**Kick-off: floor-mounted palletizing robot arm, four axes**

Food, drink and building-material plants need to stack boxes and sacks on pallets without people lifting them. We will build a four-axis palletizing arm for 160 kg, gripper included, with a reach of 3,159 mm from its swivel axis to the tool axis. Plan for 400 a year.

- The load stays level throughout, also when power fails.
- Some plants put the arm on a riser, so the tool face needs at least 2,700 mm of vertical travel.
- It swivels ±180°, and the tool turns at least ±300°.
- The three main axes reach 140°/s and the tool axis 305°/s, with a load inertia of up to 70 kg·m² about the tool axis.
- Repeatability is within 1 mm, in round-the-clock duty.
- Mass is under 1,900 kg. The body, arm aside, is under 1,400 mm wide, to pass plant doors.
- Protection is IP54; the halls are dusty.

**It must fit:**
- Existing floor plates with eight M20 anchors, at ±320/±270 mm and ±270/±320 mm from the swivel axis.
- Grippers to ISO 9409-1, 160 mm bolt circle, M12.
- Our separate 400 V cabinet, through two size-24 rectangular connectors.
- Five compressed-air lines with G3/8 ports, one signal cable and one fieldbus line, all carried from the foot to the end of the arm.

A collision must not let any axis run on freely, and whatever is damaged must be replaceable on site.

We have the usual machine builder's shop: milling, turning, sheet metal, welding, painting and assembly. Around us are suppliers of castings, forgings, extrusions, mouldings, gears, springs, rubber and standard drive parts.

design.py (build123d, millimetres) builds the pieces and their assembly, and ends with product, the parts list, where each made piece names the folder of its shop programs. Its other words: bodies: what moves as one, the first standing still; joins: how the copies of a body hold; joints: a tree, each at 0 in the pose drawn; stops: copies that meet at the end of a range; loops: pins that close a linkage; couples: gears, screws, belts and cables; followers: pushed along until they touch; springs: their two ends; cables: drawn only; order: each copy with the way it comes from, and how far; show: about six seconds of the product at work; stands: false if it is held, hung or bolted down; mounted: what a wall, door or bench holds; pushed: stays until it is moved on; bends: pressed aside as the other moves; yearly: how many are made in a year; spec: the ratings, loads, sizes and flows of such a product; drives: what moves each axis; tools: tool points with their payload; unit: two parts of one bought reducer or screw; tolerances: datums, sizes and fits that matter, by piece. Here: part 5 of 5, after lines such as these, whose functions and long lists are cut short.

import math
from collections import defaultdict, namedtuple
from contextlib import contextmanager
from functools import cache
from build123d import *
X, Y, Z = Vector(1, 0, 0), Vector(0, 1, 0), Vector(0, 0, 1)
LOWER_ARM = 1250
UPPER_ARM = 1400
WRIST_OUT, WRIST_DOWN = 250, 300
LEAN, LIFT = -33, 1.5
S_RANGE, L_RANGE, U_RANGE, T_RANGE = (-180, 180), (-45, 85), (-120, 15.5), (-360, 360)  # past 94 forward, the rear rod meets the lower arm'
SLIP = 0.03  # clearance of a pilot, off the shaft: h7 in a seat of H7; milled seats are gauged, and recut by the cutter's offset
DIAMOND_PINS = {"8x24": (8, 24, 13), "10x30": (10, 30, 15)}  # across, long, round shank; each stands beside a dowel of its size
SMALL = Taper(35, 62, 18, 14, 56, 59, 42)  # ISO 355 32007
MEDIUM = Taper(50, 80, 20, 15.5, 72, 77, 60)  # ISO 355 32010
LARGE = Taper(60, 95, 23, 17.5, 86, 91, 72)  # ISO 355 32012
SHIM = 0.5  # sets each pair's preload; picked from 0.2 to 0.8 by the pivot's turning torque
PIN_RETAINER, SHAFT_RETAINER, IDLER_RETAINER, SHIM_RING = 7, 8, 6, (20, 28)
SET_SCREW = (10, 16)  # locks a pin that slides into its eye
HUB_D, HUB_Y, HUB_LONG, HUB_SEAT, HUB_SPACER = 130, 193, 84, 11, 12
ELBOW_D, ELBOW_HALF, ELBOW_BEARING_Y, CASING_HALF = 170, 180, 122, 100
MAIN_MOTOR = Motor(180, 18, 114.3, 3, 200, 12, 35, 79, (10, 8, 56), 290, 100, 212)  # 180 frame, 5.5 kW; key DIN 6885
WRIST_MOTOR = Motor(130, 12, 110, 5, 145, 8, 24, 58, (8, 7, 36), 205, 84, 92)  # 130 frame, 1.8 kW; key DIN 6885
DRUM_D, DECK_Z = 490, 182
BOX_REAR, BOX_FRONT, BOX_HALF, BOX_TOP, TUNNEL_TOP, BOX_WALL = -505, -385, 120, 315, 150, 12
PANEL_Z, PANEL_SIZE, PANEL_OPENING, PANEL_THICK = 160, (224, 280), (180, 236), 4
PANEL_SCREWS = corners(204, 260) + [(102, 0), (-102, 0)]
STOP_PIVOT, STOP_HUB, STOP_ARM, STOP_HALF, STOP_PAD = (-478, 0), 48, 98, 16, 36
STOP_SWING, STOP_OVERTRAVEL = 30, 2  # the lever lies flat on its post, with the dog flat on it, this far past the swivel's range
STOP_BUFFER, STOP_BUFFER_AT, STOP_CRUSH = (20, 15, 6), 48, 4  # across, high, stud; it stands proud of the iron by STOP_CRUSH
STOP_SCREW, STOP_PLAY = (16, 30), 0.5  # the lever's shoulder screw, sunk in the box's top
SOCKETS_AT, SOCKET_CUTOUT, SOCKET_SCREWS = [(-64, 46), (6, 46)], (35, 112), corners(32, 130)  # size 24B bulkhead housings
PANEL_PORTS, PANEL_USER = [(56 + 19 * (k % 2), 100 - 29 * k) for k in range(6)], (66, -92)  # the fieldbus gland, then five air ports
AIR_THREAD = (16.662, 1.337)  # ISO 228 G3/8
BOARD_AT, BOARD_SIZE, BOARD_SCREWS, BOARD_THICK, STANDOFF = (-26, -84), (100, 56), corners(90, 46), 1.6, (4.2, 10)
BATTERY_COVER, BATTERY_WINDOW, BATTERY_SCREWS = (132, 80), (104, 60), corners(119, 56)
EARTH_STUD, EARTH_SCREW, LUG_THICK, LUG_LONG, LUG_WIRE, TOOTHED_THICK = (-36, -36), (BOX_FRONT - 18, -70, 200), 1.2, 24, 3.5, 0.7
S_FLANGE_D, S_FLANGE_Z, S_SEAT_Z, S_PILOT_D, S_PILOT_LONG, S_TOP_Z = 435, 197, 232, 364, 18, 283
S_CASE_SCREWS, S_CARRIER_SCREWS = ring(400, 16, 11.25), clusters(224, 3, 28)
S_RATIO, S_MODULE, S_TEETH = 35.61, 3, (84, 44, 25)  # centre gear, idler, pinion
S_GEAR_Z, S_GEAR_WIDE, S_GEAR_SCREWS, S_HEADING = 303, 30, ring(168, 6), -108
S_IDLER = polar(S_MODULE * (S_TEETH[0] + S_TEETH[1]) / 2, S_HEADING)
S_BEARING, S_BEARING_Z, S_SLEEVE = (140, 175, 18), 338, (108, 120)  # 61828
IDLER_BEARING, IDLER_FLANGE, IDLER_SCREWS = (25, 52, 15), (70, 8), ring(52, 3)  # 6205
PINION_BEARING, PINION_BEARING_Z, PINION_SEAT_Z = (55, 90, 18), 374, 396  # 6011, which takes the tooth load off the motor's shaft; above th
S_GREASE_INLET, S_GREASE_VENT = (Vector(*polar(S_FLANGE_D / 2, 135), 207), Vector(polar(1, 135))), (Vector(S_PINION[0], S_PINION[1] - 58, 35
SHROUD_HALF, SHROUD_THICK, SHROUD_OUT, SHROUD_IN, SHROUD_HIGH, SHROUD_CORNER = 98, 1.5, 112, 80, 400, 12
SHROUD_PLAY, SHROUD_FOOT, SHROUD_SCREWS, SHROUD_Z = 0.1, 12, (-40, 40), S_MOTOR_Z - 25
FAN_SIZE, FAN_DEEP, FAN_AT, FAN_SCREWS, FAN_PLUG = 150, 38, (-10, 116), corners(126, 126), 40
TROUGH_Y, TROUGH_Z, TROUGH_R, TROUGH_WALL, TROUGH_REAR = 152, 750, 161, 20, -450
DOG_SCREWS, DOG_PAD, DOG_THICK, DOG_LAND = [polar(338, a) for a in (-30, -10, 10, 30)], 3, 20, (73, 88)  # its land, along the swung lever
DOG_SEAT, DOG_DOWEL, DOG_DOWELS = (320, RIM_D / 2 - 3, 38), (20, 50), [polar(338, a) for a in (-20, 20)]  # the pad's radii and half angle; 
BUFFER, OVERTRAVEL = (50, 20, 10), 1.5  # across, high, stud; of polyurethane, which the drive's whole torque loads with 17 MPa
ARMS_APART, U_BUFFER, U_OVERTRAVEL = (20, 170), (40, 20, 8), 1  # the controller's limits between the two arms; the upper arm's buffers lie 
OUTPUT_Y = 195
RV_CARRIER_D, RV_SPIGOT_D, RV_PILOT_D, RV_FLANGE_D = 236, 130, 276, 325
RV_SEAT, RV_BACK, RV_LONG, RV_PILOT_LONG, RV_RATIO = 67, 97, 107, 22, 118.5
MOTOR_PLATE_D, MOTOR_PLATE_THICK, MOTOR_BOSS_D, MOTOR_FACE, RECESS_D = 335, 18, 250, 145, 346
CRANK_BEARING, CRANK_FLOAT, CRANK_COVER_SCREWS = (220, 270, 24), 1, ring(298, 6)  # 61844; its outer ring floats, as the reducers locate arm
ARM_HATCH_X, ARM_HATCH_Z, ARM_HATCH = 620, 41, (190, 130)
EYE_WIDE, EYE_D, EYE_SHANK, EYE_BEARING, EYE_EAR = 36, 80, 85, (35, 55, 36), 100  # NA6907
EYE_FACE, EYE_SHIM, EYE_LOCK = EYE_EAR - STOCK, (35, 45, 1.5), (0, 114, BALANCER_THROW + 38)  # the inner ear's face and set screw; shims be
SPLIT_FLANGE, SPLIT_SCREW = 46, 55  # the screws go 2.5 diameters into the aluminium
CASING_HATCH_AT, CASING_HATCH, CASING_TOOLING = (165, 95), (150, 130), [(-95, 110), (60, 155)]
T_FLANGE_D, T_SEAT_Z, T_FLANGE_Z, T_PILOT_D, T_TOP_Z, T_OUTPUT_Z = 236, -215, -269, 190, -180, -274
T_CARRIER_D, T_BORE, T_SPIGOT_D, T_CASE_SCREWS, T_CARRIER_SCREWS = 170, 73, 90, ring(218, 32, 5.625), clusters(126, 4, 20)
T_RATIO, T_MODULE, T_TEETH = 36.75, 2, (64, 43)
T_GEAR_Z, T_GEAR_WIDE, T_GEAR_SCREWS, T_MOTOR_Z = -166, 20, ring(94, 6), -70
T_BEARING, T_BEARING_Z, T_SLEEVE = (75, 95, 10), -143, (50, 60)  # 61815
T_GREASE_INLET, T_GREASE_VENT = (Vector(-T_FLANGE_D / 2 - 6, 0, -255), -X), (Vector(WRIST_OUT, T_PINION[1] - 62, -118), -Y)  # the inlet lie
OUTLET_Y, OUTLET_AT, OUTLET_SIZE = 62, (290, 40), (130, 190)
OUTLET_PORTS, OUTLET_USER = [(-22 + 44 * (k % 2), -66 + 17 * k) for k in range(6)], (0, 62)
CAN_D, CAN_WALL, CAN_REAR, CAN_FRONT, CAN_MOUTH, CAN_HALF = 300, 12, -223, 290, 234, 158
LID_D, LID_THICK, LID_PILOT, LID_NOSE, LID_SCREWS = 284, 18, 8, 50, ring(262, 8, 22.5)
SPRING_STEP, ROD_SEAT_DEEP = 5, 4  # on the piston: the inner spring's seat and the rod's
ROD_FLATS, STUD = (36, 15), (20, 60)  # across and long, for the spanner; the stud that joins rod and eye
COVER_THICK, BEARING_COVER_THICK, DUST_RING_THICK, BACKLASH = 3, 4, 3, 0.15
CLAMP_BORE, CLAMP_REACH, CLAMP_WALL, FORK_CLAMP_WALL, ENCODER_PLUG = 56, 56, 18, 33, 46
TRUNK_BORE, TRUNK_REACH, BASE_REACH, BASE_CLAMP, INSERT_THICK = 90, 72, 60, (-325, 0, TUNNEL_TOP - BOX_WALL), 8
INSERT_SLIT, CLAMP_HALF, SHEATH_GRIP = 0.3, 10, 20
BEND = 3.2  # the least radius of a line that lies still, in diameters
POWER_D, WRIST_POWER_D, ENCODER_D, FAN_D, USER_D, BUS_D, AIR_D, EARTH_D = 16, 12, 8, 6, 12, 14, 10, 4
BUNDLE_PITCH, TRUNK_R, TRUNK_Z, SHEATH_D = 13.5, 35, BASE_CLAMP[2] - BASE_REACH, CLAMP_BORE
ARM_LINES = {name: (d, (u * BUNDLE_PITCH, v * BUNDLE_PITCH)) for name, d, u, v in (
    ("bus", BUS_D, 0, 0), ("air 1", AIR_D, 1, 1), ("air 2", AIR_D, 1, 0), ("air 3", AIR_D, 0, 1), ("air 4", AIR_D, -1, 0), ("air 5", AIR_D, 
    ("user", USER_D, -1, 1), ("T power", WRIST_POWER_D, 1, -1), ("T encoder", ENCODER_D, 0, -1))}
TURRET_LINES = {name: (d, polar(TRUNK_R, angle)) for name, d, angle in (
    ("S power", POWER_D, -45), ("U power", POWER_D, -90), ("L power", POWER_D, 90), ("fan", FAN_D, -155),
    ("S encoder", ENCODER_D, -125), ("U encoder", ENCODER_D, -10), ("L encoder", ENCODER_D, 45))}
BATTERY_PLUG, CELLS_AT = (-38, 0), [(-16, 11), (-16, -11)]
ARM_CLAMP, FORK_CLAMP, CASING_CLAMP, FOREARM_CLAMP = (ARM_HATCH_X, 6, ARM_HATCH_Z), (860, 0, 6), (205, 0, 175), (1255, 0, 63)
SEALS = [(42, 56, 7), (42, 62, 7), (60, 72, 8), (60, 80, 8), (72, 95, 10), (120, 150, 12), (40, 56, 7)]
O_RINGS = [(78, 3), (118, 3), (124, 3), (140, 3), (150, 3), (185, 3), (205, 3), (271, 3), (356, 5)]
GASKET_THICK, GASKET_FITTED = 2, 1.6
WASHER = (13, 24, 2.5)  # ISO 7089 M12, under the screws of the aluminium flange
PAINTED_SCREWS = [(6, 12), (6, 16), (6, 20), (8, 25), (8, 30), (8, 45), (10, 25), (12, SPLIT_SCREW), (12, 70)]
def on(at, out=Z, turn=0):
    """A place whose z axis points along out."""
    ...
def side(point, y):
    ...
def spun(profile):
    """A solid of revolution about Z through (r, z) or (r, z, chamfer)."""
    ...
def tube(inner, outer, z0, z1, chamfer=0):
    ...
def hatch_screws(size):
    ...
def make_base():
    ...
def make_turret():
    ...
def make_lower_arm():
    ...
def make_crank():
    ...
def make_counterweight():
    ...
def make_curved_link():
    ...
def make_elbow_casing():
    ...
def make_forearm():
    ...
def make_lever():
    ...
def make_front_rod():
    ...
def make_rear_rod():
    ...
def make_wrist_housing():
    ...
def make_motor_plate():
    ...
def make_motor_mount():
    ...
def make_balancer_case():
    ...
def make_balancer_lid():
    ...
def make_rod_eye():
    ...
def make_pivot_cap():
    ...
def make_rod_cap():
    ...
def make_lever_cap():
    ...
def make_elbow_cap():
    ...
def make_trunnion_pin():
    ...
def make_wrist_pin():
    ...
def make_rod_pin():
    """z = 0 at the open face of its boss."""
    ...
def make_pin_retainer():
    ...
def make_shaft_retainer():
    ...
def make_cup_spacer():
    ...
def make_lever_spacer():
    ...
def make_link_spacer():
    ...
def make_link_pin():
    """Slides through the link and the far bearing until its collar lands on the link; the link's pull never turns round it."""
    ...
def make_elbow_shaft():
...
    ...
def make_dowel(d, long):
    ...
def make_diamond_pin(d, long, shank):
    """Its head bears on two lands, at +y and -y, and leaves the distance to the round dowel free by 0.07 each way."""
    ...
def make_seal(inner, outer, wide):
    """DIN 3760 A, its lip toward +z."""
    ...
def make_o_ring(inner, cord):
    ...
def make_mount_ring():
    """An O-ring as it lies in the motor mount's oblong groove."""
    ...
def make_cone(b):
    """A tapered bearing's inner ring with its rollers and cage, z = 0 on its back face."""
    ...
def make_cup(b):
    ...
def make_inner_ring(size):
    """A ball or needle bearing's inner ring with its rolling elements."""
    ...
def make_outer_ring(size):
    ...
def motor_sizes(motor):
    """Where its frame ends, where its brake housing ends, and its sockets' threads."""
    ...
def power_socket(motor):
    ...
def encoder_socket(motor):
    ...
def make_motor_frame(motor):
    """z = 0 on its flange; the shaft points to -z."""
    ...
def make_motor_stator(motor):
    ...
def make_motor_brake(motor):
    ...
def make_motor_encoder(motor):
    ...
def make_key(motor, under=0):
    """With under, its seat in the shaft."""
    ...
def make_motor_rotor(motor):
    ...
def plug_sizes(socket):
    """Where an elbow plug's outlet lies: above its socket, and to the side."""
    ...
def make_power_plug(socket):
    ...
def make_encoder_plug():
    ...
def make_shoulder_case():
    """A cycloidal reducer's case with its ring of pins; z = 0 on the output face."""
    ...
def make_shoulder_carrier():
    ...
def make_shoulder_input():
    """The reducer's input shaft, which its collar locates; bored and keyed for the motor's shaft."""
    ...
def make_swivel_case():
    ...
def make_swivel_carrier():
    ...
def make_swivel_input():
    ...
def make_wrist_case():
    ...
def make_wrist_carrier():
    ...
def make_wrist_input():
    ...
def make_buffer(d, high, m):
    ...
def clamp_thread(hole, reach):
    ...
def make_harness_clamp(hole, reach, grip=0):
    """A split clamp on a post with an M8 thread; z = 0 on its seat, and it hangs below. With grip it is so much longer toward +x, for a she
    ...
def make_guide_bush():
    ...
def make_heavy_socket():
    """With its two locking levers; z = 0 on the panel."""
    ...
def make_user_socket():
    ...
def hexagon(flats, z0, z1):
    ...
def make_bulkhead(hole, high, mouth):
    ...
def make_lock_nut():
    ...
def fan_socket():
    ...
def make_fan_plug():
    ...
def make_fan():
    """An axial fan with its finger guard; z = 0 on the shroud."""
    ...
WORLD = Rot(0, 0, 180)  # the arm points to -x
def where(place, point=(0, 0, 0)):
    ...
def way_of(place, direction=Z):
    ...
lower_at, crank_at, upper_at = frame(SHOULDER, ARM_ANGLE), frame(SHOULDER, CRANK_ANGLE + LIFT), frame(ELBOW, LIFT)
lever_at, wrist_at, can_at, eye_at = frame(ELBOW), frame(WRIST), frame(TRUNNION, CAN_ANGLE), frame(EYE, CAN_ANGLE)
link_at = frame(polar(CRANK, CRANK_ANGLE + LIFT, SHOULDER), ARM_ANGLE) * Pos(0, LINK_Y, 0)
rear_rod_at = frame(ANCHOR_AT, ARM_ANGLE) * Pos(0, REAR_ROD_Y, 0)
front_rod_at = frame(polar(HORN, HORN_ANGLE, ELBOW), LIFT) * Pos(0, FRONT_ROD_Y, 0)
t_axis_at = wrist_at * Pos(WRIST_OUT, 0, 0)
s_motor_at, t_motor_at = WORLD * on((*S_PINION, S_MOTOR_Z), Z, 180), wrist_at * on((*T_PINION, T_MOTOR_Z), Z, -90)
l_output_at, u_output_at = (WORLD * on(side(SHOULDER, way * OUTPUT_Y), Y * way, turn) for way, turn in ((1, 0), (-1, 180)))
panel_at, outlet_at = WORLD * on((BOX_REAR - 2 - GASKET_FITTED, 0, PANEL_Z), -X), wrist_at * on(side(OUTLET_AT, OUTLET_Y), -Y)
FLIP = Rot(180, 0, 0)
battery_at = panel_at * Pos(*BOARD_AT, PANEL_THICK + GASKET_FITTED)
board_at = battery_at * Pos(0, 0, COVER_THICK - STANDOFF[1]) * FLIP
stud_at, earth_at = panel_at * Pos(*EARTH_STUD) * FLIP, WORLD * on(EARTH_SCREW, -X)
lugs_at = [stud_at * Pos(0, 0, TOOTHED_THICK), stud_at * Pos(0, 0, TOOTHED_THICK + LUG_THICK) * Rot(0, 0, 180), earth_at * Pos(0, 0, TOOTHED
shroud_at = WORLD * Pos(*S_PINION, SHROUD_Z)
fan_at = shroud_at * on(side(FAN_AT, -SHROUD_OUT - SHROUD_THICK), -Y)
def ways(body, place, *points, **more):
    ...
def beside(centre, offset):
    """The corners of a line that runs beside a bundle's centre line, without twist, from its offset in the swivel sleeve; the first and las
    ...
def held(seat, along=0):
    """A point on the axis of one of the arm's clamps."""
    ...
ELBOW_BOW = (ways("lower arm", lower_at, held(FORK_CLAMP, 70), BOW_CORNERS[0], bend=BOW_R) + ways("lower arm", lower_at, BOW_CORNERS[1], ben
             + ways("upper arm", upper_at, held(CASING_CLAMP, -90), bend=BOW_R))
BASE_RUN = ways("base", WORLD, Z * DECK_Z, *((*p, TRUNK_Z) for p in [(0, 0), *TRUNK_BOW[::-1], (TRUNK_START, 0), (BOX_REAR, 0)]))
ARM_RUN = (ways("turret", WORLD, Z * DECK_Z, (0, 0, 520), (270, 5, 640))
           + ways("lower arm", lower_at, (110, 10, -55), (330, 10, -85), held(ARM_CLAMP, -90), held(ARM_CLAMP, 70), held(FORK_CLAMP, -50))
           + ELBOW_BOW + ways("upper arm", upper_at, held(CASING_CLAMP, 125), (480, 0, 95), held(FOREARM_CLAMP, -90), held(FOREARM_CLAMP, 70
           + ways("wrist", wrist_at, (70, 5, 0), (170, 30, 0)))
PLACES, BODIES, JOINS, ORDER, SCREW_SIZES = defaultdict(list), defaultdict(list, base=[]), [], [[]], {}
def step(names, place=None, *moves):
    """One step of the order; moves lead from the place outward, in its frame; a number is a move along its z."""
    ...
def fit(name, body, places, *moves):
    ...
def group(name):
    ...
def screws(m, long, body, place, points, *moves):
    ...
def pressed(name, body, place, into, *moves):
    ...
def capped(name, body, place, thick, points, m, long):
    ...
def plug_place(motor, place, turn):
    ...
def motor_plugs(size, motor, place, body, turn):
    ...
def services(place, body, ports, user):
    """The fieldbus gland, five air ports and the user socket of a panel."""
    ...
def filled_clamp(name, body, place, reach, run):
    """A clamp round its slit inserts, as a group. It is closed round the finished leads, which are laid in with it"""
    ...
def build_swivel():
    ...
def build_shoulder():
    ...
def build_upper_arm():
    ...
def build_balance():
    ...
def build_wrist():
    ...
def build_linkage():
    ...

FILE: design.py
def build_covers():
    front = panel_at * Pos(0, 0, PANEL_THICK)
    squeezed = Pos(0, 0, -(GASKET_THICK + GASKET_FITTED) / 2)
    fit("Toothed washer", "base", earth_at, 10)
    fit("Earth lug", "base", lugs_at[2], 10)
    screws(6, 10, "base", lugs_at[2], [(0, 0, LUG_THICK)])
    with group("connector panel") as panel:
        fit("Connector panel", "base", panel_at)
        pressed("Earth stud", "base", stud_at * Pos(0, 0, -PANEL_THICK), "Connector panel-1", -25)
        fit("Toothed washer", "base", stud_at, 20)
        for lug_at in lugs_at[:2]:
            fit("Earth lug", "base", lug_at, 20)
        fit("Earth nut", "base", lugs_at[1] * Pos(0, 0, LUG_THICK), 20)
        for point in SOCKETS_AT:
            fit("Cabinet socket", "base", front * Pos(*point), 25)
            screws(4, 10, "base", front * Pos(*point, 5), SOCKET_SCREWS, 35)
        services(panel_at, "base", PANEL_PORTS, PANEL_USER)
    fit("Panel gasket", "base", panel_at * squeezed, 20)
    step(panel, panel_at, 50)
    screws(6, 16, "base", front, PANEL_SCREWS)
    with group("battery") as battery:
        fit("Battery cover", "base", battery_at)
        for point in BOARD_SCREWS:
            pressed("Standoff", "base", battery_at * Pos(*point, COVER_THICK) * FLIP, "Battery cover-1", -15)
        fit("Battery board", "base", board_at, 15)
        screws(3, 6, "base", board_at * Pos(0, 0, BOARD_THICK), BOARD_SCREWS)
    fit("Battery gasket", "base", battery_at * squeezed, 20)
    step(battery, battery_at, 50)
    screws(4, 10, "base", battery_at * Pos(0, 0, COVER_THICK), BATTERY_SCREWS)
    with group("shroud") as shroud:
        fit("Motor shroud", "turret", shroud_at)
        fit("Fan", "turret", fan_at, 20)
        fit("Fan plug", "turret", fan_at * fan_socket(), 20)
        screws(5, 8, "turret", shroud_at * on(side(FAN_AT, -SHROUD_OUT), Y), FAN_SCREWS)
    step(shroud, WORLD, Y * -220)
    for way in (1, -1):
        screws(6, 12, "turret", shroud_at * on((way * (SHROUD_HALF + SHROUD_PLAY + SHROUD_THICK), 0, SHROUD_FOOT), X * way), [(v, 0) for v in SHROUD_SCREWS], 14)
    motor_plugs("Main", MAIN_MOTOR, s_motor_at, "turret", 180)
    hatch = lower_at * Pos(ARM_HATCH_X, 0, ARM_HATCH_Z)
    with group("arm cover") as arm_cover:
        fit("Arm cover", "lower arm", hatch)
        step(filled_clamp("Harness clamp", "lower arm", lower_at * Pos(*ARM_CLAMP), CLAMP_REACH, ARM_RUN), lower_at, -10)
        screws(8, 16, "lower arm", lower_at * Pos(*ARM_CLAMP), [(0, 0, COVER_THICK)])
    step(arm_cover, hatch, 100)
    screws(6, 12, "lower arm", hatch * Pos(0, 0, COVER_THICK), hatch_screws(ARM_HATCH))
    capped("Casing cover", "upper arm", upper_at * on(side(CASING_HATCH_AT, -CASING_HALF - 3), -Y), COVER_THICK, hatch_screws(CASING_HATCH), 6, 12)


for stage in (build_swivel, build_shoulder, build_balance, build_upper_arm, build_wrist, build_linkage, build_covers):
    stage()


def placed(name, piece):
    return [place * piece for place in PLACES[name]]


def screw_copies(m, long):
    return placed(f"Screw M{m}x{long}", make_screw(m, long))


# ================================================================ the harness
def cable(d, line, finish="black rubber"):
    """A cable round the corners of a line."""
    runs = [(b.at - a.at).normalized() for a, b in zip(line, line[1:])]
    through = [(line[0].body, line[0].at, runs[0])]
    for corner, a, b in zip(line[1:], runs, runs[1:]):
        reach = max((corner.bend or BEND * d) * math.tan(math.radians(a.get_angle(b) / 2)), 4)
        through += [(corner.body, corner.at - a * reach, a), (corner.onto or corner.body, corner.at + b * reach, b)]
    through.append((line[-1].body, line[-1].at, runs[-1]))
    return {"d": d, "finish": finish, "through": [[body, [round(v, 1) for v in at], [round(v, 3) for v in run]] for body, at, run in through]}


def from_panel(point, behind, *bends):
    return ways("base", panel_at * Pos(*point, PANEL_THICK - behind), (0, 0, 0), *(bends or [Z * -28]))


def up_the_sleeve(name):
    """A line's corners from the base's clamp to the foot of the swivel sleeve."""
    return beside(BASE_RUN, Vector((ARM_LINES | TURRET_LINES)[name][1]))[::-1]


def to_power_plug(motor, place, body, turn, lead):
    up, out = plug_sizes(motor_sizes(motor)[2])
    return ways(body, plug_place(motor, place, turn), (out + lead, 0, up), (out, 0, up))


def to_encoder_plug(motor, place, body, lead):
    return ways(body, place * on(encoder_socket(motor), Y), Z * (ENCODER_PLUG + lead), Z * ENCODER_PLUG)


def turret_cables():
    """To the three main motors and the fan: round the arm's bundle in the swivel sleeve, then out through the cheeks' windows."""
    def routed(name, pin, top, turret, end, finish="black rubber"):
        d, at = TURRET_LINES[name]
        return cable(d, from_panel(pin, 16) + up_the_sleeve(name) + ways("turret", WORLD, (*at, top), *turret) + end, finish)

    (power_u, v), (signal_u, _) = SOCKETS_AT
    l_motor, u_motor = (place * Pos(0, 0, MOTOR_FACE) for place in (l_output_at, u_output_at))
    return [
        routed("S power", (power_u, v + 42), 445, [(150, -190, 550), (150, -350, 560), (150, -461, 640)], to_power_plug(MAIN_MOTOR, s_motor_at, "turret", 180, 90)),
        routed("U power", (power_u, v + 25), 480, [(190, -180, 600), (195, -370, 610)], to_power_plug(MAIN_MOTOR, u_motor, "turret", 90, 60)),
        routed("L power", (power_u, v + 8), 450, [(165, 170, 590), (165, 370, 610)], to_power_plug(MAIN_MOTOR, l_motor, "turret", 90, 60)),
        routed("fan", (power_u, v - 19), 470, [(140, -180, 575), (140, -345, 580)], ways("turret", fan_at * fan_socket(), Z * (FAN_PLUG + 50), Z * FAN_PLUG), "grey rubber"),
        routed("S encoder", (signal_u, v + 39), 500, [(145, -180, 630), (140, -370, 635), (20, -480, 730)], to_encoder_plug(MAIN_MOTOR, s_motor_at, "turret", 65), "grey rubber"),
        routed("U encoder", (signal_u, v + 27), 440, [(180, -170, 565), (180, -380, 570), (255, -560, 655)], to_encoder_plug(MAIN_MOTOR, u_motor, "turret", 110), "grey rubber"),
        routed("L encoder", (signal_u, v + 15), 440, [(140, 170, 555), (140, 380, 570), (255, 560, 655)], to_encoder_plug(MAIN_MOTOR, l_motor, "turret", 110), "grey rubber"),
    ]


def arm_cables():
    """Nine lines in a square bundle, clamped before and behind each main joint, and their spring sheath where they cross the elbow, which is clamped at both ends."""
    def routed(name, start, end, finish="black rubber"):
        d, at = ARM_LINES[name]
        return cable(d, start + up_the_sleeve(name) + beside(ARM_RUN, Vector(at)) + end, finish)

    def to_outlet(point, behind, d):
        end = side(OUTLET_AT, OUTLET_Y - PANEL_THICK + behind) + side(point, 0)
        run = end + Y * (BEND * d + 0.5)
        return wrist((185, run.Y, run.Z), run, end)

    wrist = lambda *points: ways("wrist", wrist_at, *points)
    (power_u, v), (signal_u, _) = SOCKETS_AT
    return [
        routed("bus", from_panel(PANEL_PORTS[0], 16), to_outlet(OUTLET_PORTS[0], 16, BUS_D)),
        *(routed(f"air {k}", from_panel(PANEL_PORTS[k], 16), to_outlet(OUTLET_PORTS[k], 16, AIR_D), "#202428 plastic") for k in range(1, 6)),
        routed("user", from_panel(PANEL_USER, 12, Z * -24, (-42, 96, -74)), to_outlet(OUTLET_USER, 12, USER_D)),
        routed("T power", from_panel((power_u, v - 8), 16), wrist((200, -10, -62), (326, -10, -60)) + to_power_plug(WRIST_MOTOR, t_motor_at, "wrist", 90, 42)),
        routed("T encoder", from_panel((signal_u, v + 3), 16), wrist((210, -25, 60), (375, -25, 110)) + to_encoder_plug(WRIST_MOTOR, t_motor_at, "wrist", 30), "grey rubber"),
        cable(SHEATH_D, ways("lower arm", lower_at, held(FORK_CLAMP, CLAMP_HALF)) + ELBOW_BOW + ways("upper arm", upper_at, held(CASING_CLAMP, -CLAMP_HALF)), "#3a3b3e rubber"),
    ]


def battery_lead():
    """With a loop, so that the board comes out of its window."""
    plug, (u, v) = board_at * Pos(*BATTERY_PLUG, BOARD_THICK), SOCKETS_AT[1]
    loop = ways("base", panel_at, (70, BOARD_AT[1], -70), (u, BOARD_AT[1] + 40, -70), (u, v - 30, -40), (u, v - 30, PANEL_THICK - 16))
    return cable(3, ways("base", plug, (0, 0, 0), Z * 40) + loop, "red rubber")


def earth_leads():
    """From the power socket's earth contact to the panel's stud, and from there to the base."""
    (u, v), _ = SOCKETS_AT
    from_socket, to_base, at_base = (ways("base", place, (LUG_LONG + lead, 0, LUG_WIRE), (LUG_LONG, 0, LUG_WIRE)) for place, lead in zip(lugs_at, (16, 16, 30)))
    lines = [from_panel((u, v - 46), 16, Z * -25, (66, -36, -25)) + from_socket, to_base[::-1] + ways("base", panel_at, (-76, -10, -55)) + at_base]
    return [cable(EARTH_D, line, "#7fae1b rubber") for line in lines]

if __name__ == "__main__":
    assembly = Compound(children=[
        *placed("Base", make_base()),  # Base
        *placed("Base clamp", make_harness_clamp(TRUNK_BORE, BASE_REACH)),  # Base clamp
        *placed("Trunk insert", make_trunk_insert()),  # Trunk insert
        *placed("Trunk clamp", make_harness_clamp(TRUNK_BORE, TRUNK_REACH)),  # Trunk clamp
        *placed("Swivel sleeve", make_swivel_sleeve()),  # Swivel sleeve
        *placed("O-ring 150", make_o_ring(*O_RINGS[4])),  # O-ring 150
        *placed("Dust ring", make_dust_ring()),  # Dust ring
        *placed("Swivel reducer case", make_swivel_case()),  # Swivel reducer case
        *placed("Swivel reducer carrier", make_swivel_carrier()),  # Swivel reducer carrier
        *placed("Swivel reducer input", make_swivel_input()),  # Swivel reducer input
        *placed("O-ring 356", make_o_ring(*O_RINGS[8])),  # O-ring 356
        *placed("Swivel gear", make_swivel_gear()),  # Swivel gear
        *placed("Swivel bearing inner", make_inner_ring(S_BEARING)),  # Swivel bearing inner
        *placed("Swivel bearing outer", make_outer_ring(S_BEARING)),  # Swivel bearing outer
        *placed("Turret", make_turret()),  # Turret
        *placed("Seal 120x150", make_seal(*SEALS[5])),  # Seal 120x150
        *placed("Trunk bracket", make_trunk_bracket()),  # Trunk bracket
        *placed("Motor mount", make_motor_mount()),  # Motor mount
        *placed("Mount O-ring", make_mount_ring()),  # Mount O-ring
        *placed("Idler pin", make_idler_pin()),  # Idler pin
        *placed("Idler", make_idler()),  # Idler
        *placed("Idler bearing inner", make_inner_ring(IDLER_BEARING)),  # Idler bearing inner
        *placed("Idler bearing outer", make_outer_ring(IDLER_BEARING)),  # Idler bearing outer
        *placed("Idler retainer", make_idler_retainer()),  # Idler retainer
        *placed("Dowel 8x24", make_dowel(8, 24)),  # Dowel 8x24
        *placed("Diamond pin 8x24", make_diamond_pin(*DIAMOND_PINS["8x24"])),  # Diamond pin 8x24
        *placed("O-ring 124", make_o_ring(*O_RINGS[2])),  # O-ring 124
        *placed("Main motor frame", make_motor_frame(MAIN_MOTOR)),  # Main motor frame
        *placed("Main motor stator", make_motor_stator(MAIN_MOTOR)),  # Main motor stator
        *placed("Main motor brake", make_motor_brake(MAIN_MOTOR)),  # Main motor brake
        *placed("Main motor encoder", make_motor_encoder(MAIN_MOTOR)),  # Main motor encoder
        *placed("Main motor rotor", make_motor_rotor(MAIN_MOTOR)),  # Main motor rotor
        *placed("Main motor key", make_key(MAIN_MOTOR)),  # Main motor key
        *placed("Swivel pinion", make_swivel_pinion()),  # Swivel pinion
        *placed("Pinion bearing inner", make_inner_ring(PINION_BEARING)),  # Pinion bearing inner
        *placed("Pinion bearing outer", make_outer_ring(PINION_BEARING)),  # Pinion bearing outer
        *placed("Grease plug", make_screw(12, 12, head=17, high=5)),  # Grease plug
        *placed("Grease nipple", make_grease_nipple()),  # Grease nipple
        *placed("Swivel dog", make_swivel_dog()),  # Swivel dog
        *placed("Dowel 20x50", make_dowel(*DOG_DOWEL)),  # Dowel 20x50
        *placed("Stop lever", make_stop_lever()),  # Stop lever
        *placed("Shoulder screw", make_screw(12, 18, head=24, high=11, shoulder=(STOP_SCREW[0] - SLIP, STOP_SCREW[1]))),  # Shoulder screw
        *placed("Buffer", make_buffer(*BUFFER)),  # Buffer
        *placed("Lever buffer", make_buffer(*STOP_BUFFER)),  # Lever buffer
        *placed("Arm buffer", make_buffer(*U_BUFFER)),  # Arm buffer
        *placed("Lower arm", make_lower_arm()),  # Lower arm
        *placed("Crank", make_crank()),  # Crank
        *placed("Crank bearing inner", make_inner_ring(CRANK_BEARING)),  # Crank bearing inner
        *placed("Crank bearing outer", make_outer_ring(CRANK_BEARING)),  # Crank bearing outer
        *placed("Bearing cover", make_bearing_cover()),  # Bearing cover
        *placed("Rod eye", make_rod_eye()),  # Rod eye
        *placed("Eye bearing inner", make_inner_ring(EYE_BEARING)),  # Eye bearing inner
        *placed("Eye bearing outer", make_outer_ring(EYE_BEARING)),  # Eye bearing outer
        *placed("Balancer pin", make_balancer_pin()),  # Balancer pin
        *placed("Eye shim", make_washer(*EYE_SHIM)),  # Eye shim
        *placed("Set screw", make_set_screw(*SET_SCREW)),  # Set screw
        *placed("Shoulder reducer case", make_shoulder_case()),  # Shoulder reducer case
        *placed("Shoulder reducer carrier", make_shoulder_carrier()),  # Shoulder reducer carrier
        *placed("Shoulder reducer input", make_shoulder_input()),  # Shoulder reducer input
        *placed("O-ring 271", make_o_ring(*O_RINGS[7])),  # O-ring 271
        *placed("O-ring 140", make_o_ring(*O_RINGS[3])),  # O-ring 140
        *placed("O-ring 205", make_o_ring(*O_RINGS[6])),  # O-ring 205
        *placed("Motor plate", make_motor_plate()),  # Motor plate
        *placed("Main power plug", make_power_plug(motor_sizes(MAIN_MOTOR)[2])),  # Main power plug
        *placed("Encoder plug", make_encoder_plug()),  # Encoder plug
        *placed("Link spacer", make_link_spacer()),  # Link spacer
        *placed("Seal 42x62", make_seal(*SEALS[1])),  # Seal 42x62
        *placed("Small cone", make_cone(SMALL)),  # Small cone
        *placed("Small cup", make_cup(SMALL)),  # Small cup
        *placed("Pivot shim", make_pivot_shim()),  # Pivot shim
        *placed("Pivot cap", make_pivot_cap()),  # Pivot cap
        *placed("Cap plug", make_set_screw(6, 6)),  # Cap plug
        *placed("Balancer case", make_balancer_case()),  # Balancer case
        *placed("Medium cone", make_cone(MEDIUM)),  # Medium cone
        *placed("Medium cup", make_cup(MEDIUM)),  # Medium cup
        *placed("Seal 60x80", make_seal(*SEALS[3])),  # Seal 60x80
        *placed("Piston", make_piston()),  # Piston
        *placed("Piston rod", make_piston_rod()),  # Piston rod
        *placed("Stud", pin_hole(STUD[0], -STUD[1], 0)),  # Stud
        *placed("Inner spring", make_inner_spring()),  # Inner spring
        *placed("Outer spring", make_outer_spring()),  # Outer spring
        *placed("Balancer lid", make_balancer_lid()),  # Balancer lid
        *placed("Guide bush", make_guide_bush()),  # Guide bush
        *placed("Guide tube", make_guide_tube()),  # Guide tube
        *placed("Seal 40x56", make_seal(*SEALS[6])),  # Seal 40x56
        *placed("Balancer cover", make_balancer_cover()),  # Balancer cover
        *placed("Trunnion shim", make_trunnion_shim()),  # Trunnion shim
        *placed("Trunnion pin", make_trunnion_pin()),  # Trunnion pin
        *placed("Dowel 10x30", make_dowel(10, 30)),  # Dowel 10x30
        *placed("Diamond pin 10x30", make_diamond_pin(*DIAMOND_PINS["10x30"])),  # Diamond pin 10x30
        *placed("Counterweight", make_counterweight()),  # Counterweight
        *placed("Elbow casing", make_elbow_casing()),  # Elbow casing
        *placed("Elbow shaft", make_elbow_shaft()),  # Elbow shaft
        *placed("Seal 72x95", make_seal(*SEALS[4])),  # Seal 72x95
        *placed("Large cone", make_cone(LARGE)),  # Large cone
        *placed("Large cup", make_cup(LARGE)),  # Large cup
        *placed("Elbow shim", make_elbow_shim()),  # Elbow shim
        *placed("Lever pin", make_lever_pin()),  # Lever pin
        *placed("Elbow cap", make_elbow_cap()),  # Elbow cap
        *placed("Seal 60x72", make_seal(*SEALS[2])),  # Seal 60x72
        *placed("Curved link", make_curved_link()),  # Curved link
        *placed("Link pin", make_link_pin()),  # Link pin
        *placed("Harness clamp", make_harness_clamp(CLAMP_BORE, CLAMP_REACH)),  # Harness clamp
        *placed("Sheath clamp", make_harness_clamp(CLAMP_BORE, CLAMP_REACH, SHEATH_GRIP)),  # Sheath clamp
        *placed("Harness insert", make_harness_insert()),  # Harness insert
        *placed("Forearm", make_forearm()),  # Forearm
        *placed("Washer", make_washer(*WASHER)),  # Washer
        *placed("Wrist reducer case", make_wrist_case()),  # Wrist reducer case
        *placed("Wrist reducer carrier", make_wrist_carrier()),  # Wrist reducer carrier
        *placed("Wrist reducer input", make_wrist_input()),  # Wrist reducer input
        *placed("O-ring 185", make_o_ring(*O_RINGS[5])),  # O-ring 185
        *placed("Wrist gear", make_wrist_gear()),  # Wrist gear
        *placed("Wrist bearing inner", make_inner_ring(T_BEARING)),  # Wrist bearing inner
        *placed("Wrist bearing outer", make_outer_ring(T_BEARING)),  # Wrist bearing outer
        *placed("Wrist housing", make_wrist_housing()),  # Wrist housing
        *placed("O-ring 78", make_o_ring(*O_RINGS[0])),  # O-ring 78
        *placed("Wrist sleeve", make_wrist_sleeve()),  # Wrist sleeve
        *placed("Tool flange", make_tool_flange()),  # Tool flange
        *placed("Outlet panel", make_outlet_panel()),  # Outlet panel
        *placed("Fieldbus gland", make_bulkhead(14, 24, 14)),  # Fieldbus gland
        *placed("Air port", make_bulkhead(10, 14, AIR_THREAD[0])),  # Air port
        *placed("Lock nut", make_lock_nut()),  # Lock nut
        *placed("User socket", make_user_socket()),  # User socket
        *placed("O-ring 118", make_o_ring(*O_RINGS[1])),  # O-ring 118
        *placed("Wrist motor frame", make_motor_frame(WRIST_MOTOR)),  # Wrist motor frame
        *placed("Wrist motor stator", make_motor_stator(WRIST_MOTOR)),  # Wrist motor stator
        *placed("Wrist motor brake", make_motor_brake(WRIST_MOTOR)),  # Wrist motor brake
        *placed("Wrist motor encoder", make_motor_encoder(WRIST_MOTOR)),  # Wrist motor encoder
        *placed("Wrist motor rotor", make_motor_rotor(WRIST_MOTOR)),  # Wrist motor rotor
        *placed("Wrist motor key", make_key(WRIST_MOTOR)),  # Wrist motor key
        *placed("Wrist pinion", make_wrist_pinion()),  # Wrist pinion
        *placed("Wrist power plug", make_power_plug(motor_sizes(WRIST_MOTOR)[2])),  # Wrist power plug
        *placed("Wrist cover", make_wrist_cover()),  # Wrist cover
        *placed("Wrist pin", make_wrist_pin()),  # Wrist pin
        *placed("Lever", make_lever()),  # Lever
        *placed("Lever spacer", make_lever_spacer()),  # Lever spacer
        *placed("Shim ring", make_washer(*SHIM_RING, SHIM)),  # Shim ring
        *placed("Shaft retainer", make_shaft_retainer()),  # Shaft retainer
        *placed("Lever shim", make_lever_shim()),  # Lever shim
        *placed("Lever cap", make_lever_cap()),  # Lever cap
        *placed("Rear rod", make_rear_rod()),  # Rear rod
        *placed("Rod pin", make_rod_pin()),  # Rod pin
        *placed("Rod cap", make_rod_cap()),  # Rod cap
        *placed("Pin retainer", make_pin_retainer()),  # Pin retainer
        *placed("Seal 42x56", make_seal(*SEALS[0])),  # Seal 42x56
        *placed("Cup spacer", make_cup_spacer()),  # Cup spacer
        *placed("Front rod", make_front_rod()),  # Front rod
        *placed("Toothed washer", make_washer(6.4, 11, TOOTHED_THICK)),  # Toothed washer
        *placed("Earth lug", make_earth_lug()),  # Earth lug
        *placed("Connector panel", make_connector_panel()),  # Connector panel
        *placed("Earth stud", pin_hole(6, 0, 16)),  # Earth stud
        *placed("Earth nut", hexagon(10, 0, 5.2) - pin_hole(6, 0, 5.2)),  # Earth nut
        *placed("Cabinet socket", make_heavy_socket()),  # Cabinet socket
        *placed("Panel gasket", make_panel_gasket()),  # Panel gasket
        *placed("Battery cover", make_battery_cover()),  # Battery cover
        *placed("Standoff", spun(tube(3, STANDOFF[0], 0, STANDOFF[1]))),  # Standoff
        *placed("Battery board", make_battery_board()),  # Battery board
        *placed("Battery gasket", make_battery_gasket()),  # Battery gasket
        *placed("Motor shroud", make_motor_shroud()),  # Motor shroud
        *placed("Fan", make_fan()),  # Fan
        *placed("Fan plug", make_fan_plug()),  # Fan plug
        *placed("Arm cover", make_arm_cover()),  # Arm cover
        *placed("Casing cover", make_casing_cover()),  # Casing cover
        *screw_copies(3, 6),  # Screw M3x6
        *screw_copies(4, 8),  # Screw M4x8
        *screw_copies(4, 10),  # Screw M4x10
        *screw_copies(5, 8),  # Screw M5x8
        *screw_copies(5, 25),  # Screw M5x25
        *screw_copies(6, 10),  # Screw M6x10
        *screw_copies(6, 12),  # Screw M6x12
        *screw_copies(6, 16),  # Screw M6x16
        *screw_copies(6, 20),  # Screw M6x20
        *screw_copies(8, 16),  # Screw M8x16
        *screw_copies(8, 20),  # Screw M8x20
        *screw_copies(8, 25),  # Screw M8x25
        *screw_copies(8, 30),  # Screw M8x30
        *screw_copies(8, 35),  # Screw M8x35
        *screw_copies(8, 45),  # Screw M8x45

        *screw_copies(8, 70),  # Screw M8x70
        *screw_copies(10, 25),  # Screw M10x25
        *screw_copies(10, 35),  # Screw M10x35
        *screw_copies(12, 30),  # Screw M12x30
        *screw_copies(12, 35),  # Screw M12x35
        *screw_copies(12, 45),  # Screw M12x45
        *screw_copies(12, 50),  # Screw M12x50
        *screw_copies(12, SPLIT_SCREW),  # Screw M12x55
        *screw_copies(12, 70),  # Screw M12x70
        *screw_copies(12, 90),  # Screw M12x90
        *screw_copies(16, 60),  # Screw M16x60
        *screw_copies(16, 120),  # Screw M16x120
        *screw_copies(20, 60),  # Screw M20x60
    ])

WHITE, BLACK, STEEL = "#eceded paint", "#16171a paint", "blackened steel"
IRON, ALLOY, PIN_STEEL, GEAR_STEEL, SHEET = "ductile iron", "aluminium A356", "alloy steel 42CrMo4", "case-hardening steel 16MnCr5", "mild steel S235"
# The ductile iron is EN-GJS-500-7, stress-relieved, and the A356 is heat-treated to T6 before it is milled
# The gears' flanks are ground after hardening; the springs are hot-coiled and shot-peened, of opposite hands, and their ends are ground
MADE = {
    (IRON, WHITE): ["Base", "Turret", "Lower arm", "Crank", "Motor mount", "Balancer case", "Balancer lid", "Motor plate", "Rod eye", "Curved link", "Lever"],
    ("cast steel", WHITE): ["Counterweight"],  # solid, and so too thick for the foundry's grey iron
    (ALLOY, WHITE): ["Elbow casing", "Forearm", "Wrist housing", "Front rod", "Rear rod"],
    ("aluminium 6061-T6", WHITE): ["Pivot cap", "Rod cap", "Lever cap", "Elbow cap"],
    (PIN_STEEL, WHITE): ["Trunnion pin", "Wrist pin", "Lever pin", "Pin retainer"],
    (PIN_STEEL, STEEL): ["Rod pin", "Link pin", "Elbow shaft", "Balancer pin", "Idler pin", "Shaft retainer", "Idler retainer"],
    ("steel C45", STEEL): ["Cup spacer", "Lever spacer", "Link spacer", "Swivel sleeve", "Wrist sleeve", "Piston", "Guide tube"],
    ("steel C45", "#a8821c zinc steel"): ["Tool flange"],
    ("hardened shaft steel", "chrome"): ["Piston rod"],
    (GEAR_STEEL, "steel"): ["Swivel gear", "Idler", "Swivel pinion", "Wrist gear", "Wrist pinion"],
    (SHEET, WHITE): ["Arm cover", "Casing cover", "Wrist cover", "Balancer cover", "Bearing cover", "Battery cover", "Connector panel", "Outlet panel", "Trunk bracket"],
    ("wear steel 450 HB", WHITE): ["Swivel dog"],
    (SHEET, "#6b4423 paint"): ["Stop lever"],
    ("stainless steel 304", "steel"): ["Pivot shim", "Lever shim", "Elbow shim", "Trunnion shim"],
    ("steel DC01", BLACK): ["Motor shroud"],
    ("spring steel", STEEL): ["Outer spring", "Inner spring"],
    ("rubber NBR", "black rubber"): ["Dust ring", "Panel gasket", "Battery gasket", "Harness insert", "Trunk insert"],
    ("FR4", "green plastic"): ["Battery board"],
}


def bought(name, grams=None, finish=None, material=None, threads=None):
    return {key: value for key, value in dict(bought=name, grams=grams, finish=finish, material=material, threads=threads).items() if value}


def motor_pieces(size, motor, name, kilos):
    socket, small = motor_sizes(motor)[2:]
    power, encoder = power_socket(motor), encoder_socket(motor)
    return {
        f"{size} motor frame": bought(name, 310 * kilos, BLACK, threads=[thread(True, socket, power, power + Y * 14, 1.5)]),
        f"{size} motor stator": bought(name, 290 * kilos, "copper"),
        f"{size} motor rotor": bought(name, 240 * kilos, "steel", threads=[thread(False, motor.screw, Z * -motor.shaft_long, Z * (2.5 * motor.screw - motor.shaft_long))]),
        f"{size} motor brake": bought(name, 140 * kilos, STEEL),
        f"{size} motor encoder": bought(name, 20 * kilos, BLACK, threads=[thread(True, small, encoder, encoder + Y * 10, 1.5)]),
        f"{size} motor key": bought("parallel key DIN 6885 A {}x{}x{}".format(*motor.key), finish="steel", material="steel"),
        f"{size} power plug": bought(f"elbow plug MS3108 for motor power and brake, {socket} mm coupling", 6 * socket, BLACK, threads=[thread(False, socket, Z * 1, Z * 14, 1.5)]),
    }


def blind_threads(points, m, z0, z1):
    return [thread(False, m, (*p, z0), (*p, z1)) for p in points]


def inlet_thread(at, out):
    return [thread(False, 8, at, at - out * 8)]


MAIN_TORQUE, WRIST_TORQUE, REDUCER_OVERLOAD = 7840, 2450, 2.5  # N m that they bear in starting and stopping, which is 2.5 times their rating
MOTOR_TORQUES, MOTOR_RPM, EFFICIENCY = {"Main": (35, 87.5), "Wrist": (11.5, 28.7)}, 3000, 0.8  # rated and peak N m; top speed
MOTOR_FITTINGS = f"1500 rpm rated, {MOTOR_RPM} at most, with oil seal, 24 V holding brake, absolute encoder and thermal protector"
SHOULDER_REDUCER = f"cycloidal reducer, {RV_FLANGE_D} mm, ratio {RV_RATIO}, {MAIN_TORQUE} N m, with main bearings and output seal"
SWIVEL_REDUCER = f"hollow cycloidal reducer, {S_FLANGE_D} mm, ratio {S_RATIO}, {MAIN_TORQUE} N m, with main bearings and output seal"
WRIST_REDUCER = f"hollow cycloidal reducer, {T_FLANGE_D} mm, ratio {T_RATIO}, {WRIST_TORQUE} N m, with main bearings and output seal"
BULKHEAD_THREAD = [thread(True, 20, Z * 0, Z * -16, 1.5)]
BOUGHT = {
    **motor_pieces("Main", MAIN_MOTOR, f"AC servo motor 400 V 5.5 kW 35 N m 20.8 A, 180 frame, {MOTOR_FITTINGS}", 32),
    **motor_pieces("Wrist", WRIST_MOTOR, f"AC servo motor 400 V 1.8 kW 11.5 N m 8.4 A, 130 frame, {MOTOR_FITTINGS}", 11),
    "Encoder plug": bought("straight encoder plug, 10 poles, keyed", 60, BLACK, threads=[thread(False, 28, Z * 1, Z * 10, 1.5)]),
    "Shoulder reducer case": bought(SHOULDER_REDUCER, 16000, STEEL),
    "Shoulder reducer carrier": bought(SHOULDER_REDUCER, 28300, "steel", threads=inlet_thread(Z * -6, -Z)),
    "Shoulder reducer input": bought(SHOULDER_REDUCER, 1700, "steel"),
    "Swivel reducer case": bought(SWIVEL_REDUCER, 27000, WHITE, threads=inlet_thread(*S_GREASE_INLET)),
    "Swivel reducer carrier": bought(SWIVEL_REDUCER, 50000, STEEL, threads=blind_threads(S_CARRIER_SCREWS, 16, DECK_Z, DECK_Z + 32)),
    "Swivel reducer input": bought(SWIVEL_REDUCER, 2500, "steel", threads=blind_threads(S_GEAR_SCREWS, 8, S_GEAR_Z, S_TOP_Z)),
    "Wrist reducer case": bought(WRIST_REDUCER, 8500, WHITE, threads=inlet_thread(*T_GREASE_INLET)),
    "Wrist reducer carrier": bought(WRIST_REDUCER, 10500, STEEL, threads=blind_threads(T_CARRIER_SCREWS, 8, T_OUTPUT_Z, T_OUTPUT_Z + 22)),
    "Wrist reducer input": bought(WRIST_REDUCER, 600, "steel", threads=blind_threads(T_GEAR_SCREWS, 5, T_GEAR_Z, T_TOP_Z)),
    **{f"{size} {part}": bought(f"tapered roller bearing {number}", round(grams * share), "steel")
       for size, number, grams in (("Small", 32007, 225), ("Medium", 32010, 370), ("Large", 32012, 590)) for part, share in (("cone", 0.62), ("cup", 0.38))},
    **{f"{use} bearing {part}": bought(name, grams // 2, "steel") for part in ("inner", "outer")
       for use, name, grams in (("Swivel", "ball bearing 61828", 850), ("Wrist", "ball bearing 61815", 150), ("Crank", "sealed ball bearing 61844 C3", 2800),
                                ("Idler", "ball bearing 6205", 130), ("Pinion", "sealed ball bearing 6011-2RS C3, greased for life", 390), ("Eye", "sealed needle bearing NA6907 C3, with a grease hole in its inner ring", 300))},
    **{f"Seal {d}x{D}": bought(f"shaft seal DIN 3760 A {d}x{D}x{b} NBR", finish="black rubber", material="rubber NBR") for d, D, b in SEALS},
    **{f"O-ring {d}": bought(f"ORING {d}x{cord}", material="rubber NBR") for d, cord in O_RINGS},
    # Screws are of class 12.9, tightened to torque, with threadlocker; those into a grease room with sealant
    # Those that go into aluminium are tightened only to the preload of class 8.8: 38 kN in M12, 16 kN in M8
    **{name: bought(f"ISO4762 M{m}x{long}", finish=WHITE if (m, long) in PAINTED_SCREWS else STEEL) for name, (m, long) in SCREW_SIZES.items()},
    "Dowel 8x24": bought("ISO2338 8x24"),
    "Dowel 10x30": bought("ISO2338 10x30"),
    **{f"Diamond pin {size}": bought(f"diamond locating pin {size}, hardened and ground, press-fit shank m6", finish="steel", material="steel") for size in DIAMOND_PINS},
    "Dowel 20x50": bought("hardened dowel pin ISO 8734 A {}x{}".format(*DOG_DOWEL), 120, "steel", "steel"),
    "Mount O-ring": bought("O-ring 195 x 3 NBR, laid in an oblong groove", finish="black rubber", material="rubber NBR"),
    "Shim ring": bought("shim ring DIN 988 {}x{}x{}".format(*SHIM_RING, SHIM), finish="steel", material="steel"),
    "Washer": bought("ISO7089 M12", finish=WHITE),
    "Cap plug": bought("ISO4026 M6x6", finish=STEEL),
    "Stud": bought("stud bolt DIN 976 B M{}x{}, class 10.9".format(*STUD), 125, STEEL, "steel", [thread(True, STUD[0], Z * 0, Z * -STUD[1])]),
    "Set screw": bought("ISO4026 M{}x{}".format(*SET_SCREW), finish=STEEL),
    "Eye shim": bought("shim ring DIN 988 {}x{}x{}".format(*EYE_SHIM), finish="steel", material="steel"),
    "Earth stud": bought("STUD M6x16"),
    "Earth nut": bought("ISO4032 M6"),
    "Toothed washer": bought("serrated lock washer DIN 6798 A 6.4", finish="zinc steel", material="steel"),
    "Earth lug": bought("earth ring terminal DIN 46234 6-6", finish="tin", material="copper"),
    "Grease nipple": bought("grease nipple DIN 71412 A M8x1.25", 5, "zinc steel", threads=[thread(True, 8, Z * 0, Z * -6)]),
    "Standoff": bought(f"STANDOFF M3x{STANDOFF[1]}"),
    "Shoulder screw": bought("shoulder screw ISO 7379 {}x{} M12".format(*STOP_SCREW), 90, STEEL, threads=[thread(True, 12, Z * 0, Z * -18)]),
    "Grease plug": bought("screw plug M12 with sealing ring", 20, WHITE, threads=[thread(True, 12, Z * 0, Z * -12)]),
    **{name: bought(f"rubber buffer {d} x {high}, 90 Shore A, with M{m} stud", grams, "black rubber", "rubber NBR", [thread(True, m, Z * 0, Z * -12)])
       for name, (d, high, m), grams in (("Lever buffer", STOP_BUFFER, 12), ("Arm buffer", U_BUFFER, 50))},
    "Buffer": bought("solid polyurethane buffer {} x {}, 95 Shore A, with M{} stud".format(*BUFFER), 90, "black rubber", "TPU", [thread(True, BUFFER[2], Z * 0, Z * -12)]),
    "Sheath clamp": bought(f"split cable and conduit clamp {CLAMP_BORE} mm, {2 * CLAMP_HALF + SHEATH_GRIP} wide, on a post of {CLAMP_REACH}, M8", 160, "zinc steel",
                           threads=[thread(False, 8, Z * 0, Z * -clamp_thread(CLAMP_BORE, CLAMP_REACH))]),
    **{name: bought(f"split cable clamp {hole} mm on a post of {reach}, M8", grams, "zinc steel", threads=[thread(False, 8, Z * 0, Z * -clamp_thread(hole, reach))])
       for name, hole, reach, grams in (("Harness clamp", CLAMP_BORE, CLAMP_REACH, 90), ("Trunk clamp", TRUNK_BORE, TRUNK_REACH, 150), ("Base clamp", TRUNK_BORE, BASE_REACH, 140))},
    "Guide bush": bought("self-lubricating wrapped bronze bush ISO 3547 40x44x40", 85, "bronze", "phosphor bronze"),
    "Cabinet socket": bought("heavy-duty modular bulkhead socket, size 24B, two locking levers, six modules, keyed, 690 V 70 A, with earth contact", 380, "grey paint"),
    "User socket": bought("round socket MS3102, shell size 24, with cap", 90, "#5a5d50 paint"),
    "Air port": bought("bulkhead fitting, G3/8 port to 10 mm hose", 45, "nickel", threads=BULKHEAD_THREAD + [thread(False, AIR_THREAD[0], Z * 14, Z * 3, AIR_THREAD[1])]),
    "Fieldbus gland": bought("conduit gland M20x1.5", 30, "black plastic", threads=BULKHEAD_THREAD),
    "Lock nut": bought("lock nut M20x1.5", 8, "nickel", threads=[thread(False, 20, Z * 0, Z * 5, 1.5)]),
    "Fan": bought("axial fan 24 V 24 W, 150 x 38, with finger guard and M12 socket", 800, BLACK,
                  threads=blind_threads(FAN_SCREWS, 5, 0, 6) + [thread(True, 12, where(fan_socket()), where(fan_socket(), Z * 10), 1)]),
    "Fan plug": bought("straight M12 plug, 4 poles, keyed", 15, BLACK, threads=[thread(False, 12, Z * 1, Z * 10, 1)]),
}


def hinge(name, parent, child, place, point=(0, 0, 0), axis=Y, **more):
    return {"name": name, "type": "hinge", "on": parent, "moves": child, "at": where(place, point), "axis": way_of(place, axis), **more}


def loop(a, b, place, point):
    return {"between": [a, b], "at": where(place, point), "axis": way_of(place, Y)}


def drive(joint, size, number, ratio, limit, speed):
    """Torques at the joint: the motor's through the gearing, cut back to what the reducer bears. At full speed S turns 2792 rpm, L and U 2765, T 2780."""
    assert speed * ratio / 6 <= MOTOR_RPM
    rated, peak = (EFFICIENCY * torque * ratio for torque in MOTOR_TORQUES[size])
    return {"joint": joint, "by": [f"{size} motor stator-{number}", f"{size} motor rotor-{number}"],
            "rated": round(min(rated, limit / REDUCER_OVERLOAD)), "peak": round(min(peak, limit)), "speed": speed, "brake": True}


def balancer_spring(name, seat):
    return {"copy": name, "from": ["balancer", where(can_at, (CAN_FRONT - LID_PILOT, TROUGH_Y, 0))], "to": ["piston", where(can_at, (piston_place() + seat, TROUGH_Y, 0))]}


def pose(swivel, lean, lift, flange, seconds):
    return {"move": {"swivel": swivel, "lower arm": lean - LEAN, "upper arm": lift - LIFT, "flange": flange}, "seconds": seconds}


product = {
    "name": "Four-axis palletizing robot, 160 kg",
    "yearly": 400,
    "pieces": {**{name: {"folder": name.lower().replace(" ", "_"), "material": material, "finish": finish} for (material, finish), names in MADE.items() for name in names}, **BOUGHT},
    "bodies": dict(BODIES),
    "joins": JOINS,
    "tolerances": {"together": [["Turret", "Swivel dog"]]},
    "joints": [
        hinge("swivel", "base", "turret", WORLD, Z * S_SEAT_Z, Z, range=list(S_RANGE)),
        # The controller keeps the two arms between 20 and 170 degrees apart, so each runs its whole range with the other set where this holds throughout
        hinge("lower arm", "turret", "lower arm", lower_at, Y * OUTPUT_Y, range=[a - LEAN for a in L_RANGE], after={"upper arm": -22.5 - LIFT}),
        hinge("upper arm", "turret", "crank", crank_at, Y * -OUTPUT_Y, -Y, range=[a - LIFT for a in U_RANGE], after={"lower arm": 52 - LEAN}),
        # The pivots that have no range swing as far as the loops take them
        hinge("elbow", "lower arm", "upper arm", upper_at),
        hinge("link foot", "crank", "curved link", link_at),
        hinge("lever", "lower arm", "lever", lever_at, Y * (HUB_Y + HUB_LONG / 2)),
        hinge("rear rod foot", "turret", "rear rod", rear_rod_at),
        hinge("front rod foot", "lever", "front rod", front_rod_at),
        hinge("wrist", "upper arm", "wrist", wrist_at),
        hinge("flange", "wrist", "flange", t_axis_at, Z * T_OUTPUT_Z, Z, range=list(T_RANGE)),
        hinge("balancer", "turret", "balancer", can_at, Y * TROUGH_Y),
        {"name": "piston", "type": "slide", "on": "balancer", "moves": "piston", "at": where(can_at, (CAN_FRONT + 20, TROUGH_Y, 0)), "axis": way_of(can_at, X)},
        hinge("swivel gear", "turret", "swivel gear", WORLD, Z * S_GEAR_Z, Z),
        hinge("idler", "turret", "idler", WORLD, (*S_IDLER, S_GEAR_Z + S_GEAR_WIDE / 2), Z),
        hinge("swivel rotor", "turret", "swivel rotor", s_motor_at, axis=Z),
        hinge("lower arm rotor", "turret", "lower arm rotor", lower_at, Y * (OUTPUT_Y + MOTOR_FACE)),
        hinge("crank rotor", "turret", "crank rotor", crank_at, Y * -(OUTPUT_Y + MOTOR_FACE), -Y),
        hinge("wrist gear", "wrist", "wrist gear", t_axis_at, Z * T_GEAR_Z, Z),
        hinge("wrist rotor", "wrist", "wrist rotor", t_motor_at, axis=Z),
        hinge("stop lever", "base", "stop lever", WORLD, (*STOP_PIVOT, BOX_TOP + DOG_THICK / 2), Z, range=[-STOP_SWING, STOP_SWING]),
    ],
    "loops": [
        loop("curved link", "upper arm", link_at, X * LOWER_ARM),
        loop("rear rod", "lever", rear_rod_at, X * LOWER_ARM),
        loop("front rod", "wrist", front_rod_at, X * UPPER_ARM),
        loop("piston", "lower arm", eye_at, Y * TROUGH_Y),
    ],
    "couples": [
        {"follows": "swivel gear", "drive": "swivel", "ratio": S_RATIO, "between": ["Swivel reducer input-1", "Swivel reducer carrier-1"], "unit": True},
        {"follows": "idler", "drive": "swivel gear", "ratio": -S_TEETH[0] / S_TEETH[1], "between": ["Idler-1", "Swivel gear-1"]},
        {"follows": "swivel rotor", "drive": "idler", "ratio": -S_TEETH[1] / S_TEETH[2], "between": ["Swivel pinion-1", "Idler-1"]},
        {"follows": "lower arm rotor", "drive": "lower arm", "ratio": RV_RATIO, "between": ["Shoulder reducer input-1", "Shoulder reducer carrier-1"], "unit": True},
        {"follows": "crank rotor", "drive": "upper arm", "ratio": RV_RATIO, "between": ["Shoulder reducer input-2", "Shoulder reducer carrier-2"], "unit": True},
        {"follows": "wrist gear", "drive": "flange", "ratio": -T_RATIO, "between": ["Wrist reducer input-1", "Wrist reducer carrier-1"], "unit": True},
        {"follows": "wrist rotor", "drive": "wrist gear", "ratio": -T_TEETH[0] / T_TEETH[1], "between": ["Wrist pinion-1", "Wrist gear-1"]},
    ],
    "stops": [{"joint": "stop lever", "at": way * STOP_SWING, "between": ["Stop lever-1", "Base-1"]} for way in (1, -1)],
    "bends": [[f"Lever buffer-{k}", "Stop lever-1"] for k in (1, 2)],
    "followers": [{"joint": "stop lever", "between": ["Stop lever-1", "Swivel dog-1"], "pushed": True}],
    "springs": [balancer_spring("Outer spring-1", 0), balancer_spring("Inner spring-1", SPRING_STEP)],
    "drives": [
        drive("swivel", "Main", 1, S_RATIO * S_TEETH[0] / S_TEETH[2], MAIN_TORQUE, 140),
        drive("lower arm", "Main", 2, RV_RATIO, MAIN_TORQUE, 140),
        drive("upper arm", "Main", 3, RV_RATIO, MAIN_TORQUE, 140),
        drive("flange", "Wrist", 1, T_RATIO * T_TEETH[0] / T_TEETH[1], WRIST_TORQUE, 305),
    ],
    "tools": [{"on": "Tool flange-1", "at": where(t_axis_at, Z * -WRIST_DOWN), "payload_kg": 160}],
    # Supply, all from the separate cabinet, which holds the fuses, and whose two-channel stop circuit cuts the amplifiers and drops the brakes:
    #   protective earth: first cabinet socket to the panel's stud and the base, and one core in each power cable to its motor's frame
    #   400 V three-phase, four amplifiers: S, L, U 20.8 A rated and 52 A peak each, T 8.4 A and 20 A; one power cable to each motor's elbow plug
    #     first cabinet socket: five modules of 2 x 70 A for S, L and U, and one of 3 x 40 A and 4 x 10 A for T and the fan
    #     S, L, U: 4 x 4 + 2 x 1 mm2, PUR for 90 C, 26 A in the bundle; T: 4 x 1.5 + 2 x 0.5 mm2; all lines are of torsion grade, 360 degrees a metre
    #   24 V 4 A, brake supply: second cabinet socket, one module of 8 x 16 A, then one pair in each power cable
    #   24 V 1 A, fan: protective extra-low voltage, so fan and shroud need no earth; first cabinet socket, fan cable to the fan's plug
    #   5 V 1 A, encoder inputs, and the four thermal protectors' inputs: second cabinet socket, four modules of 12 x 10 A, one 10-core cable to each motor's encoder plug
    #   3.6 V 0.1 mA, two lithium cells on the battery board, behind diodes and a 63 mA fuse: battery lead to the second socket, then one pair in each encoder cable
    #   user lines: one 23-core cable between the user sockets; five air hoses, one fieldbus tube and the elbow's sheath, listed as cables
    "cables": [*turret_cables(), *arm_cables(), battery_lead(), *earth_leads()],
    "order": ORDER[0],
    "show": [pose(-50, 25, -48, 40, 1.5), pose(-50, 0, -10, 40, 0.8), pose(70, 20, -5, -170, 1.4), pose(70, 48, -62, -170, 1.1), pose(0, LEAN, LIFT, 0, 1.7)],
    "stands": False,
    "mounted": ["Base-1"],
    "spec": {"grams": 1700000, "volts": 400, "ip": 54, "mates": [["Tool flange-1", "PCD 160"], ["Air port-1", "G3/8"]]},
}
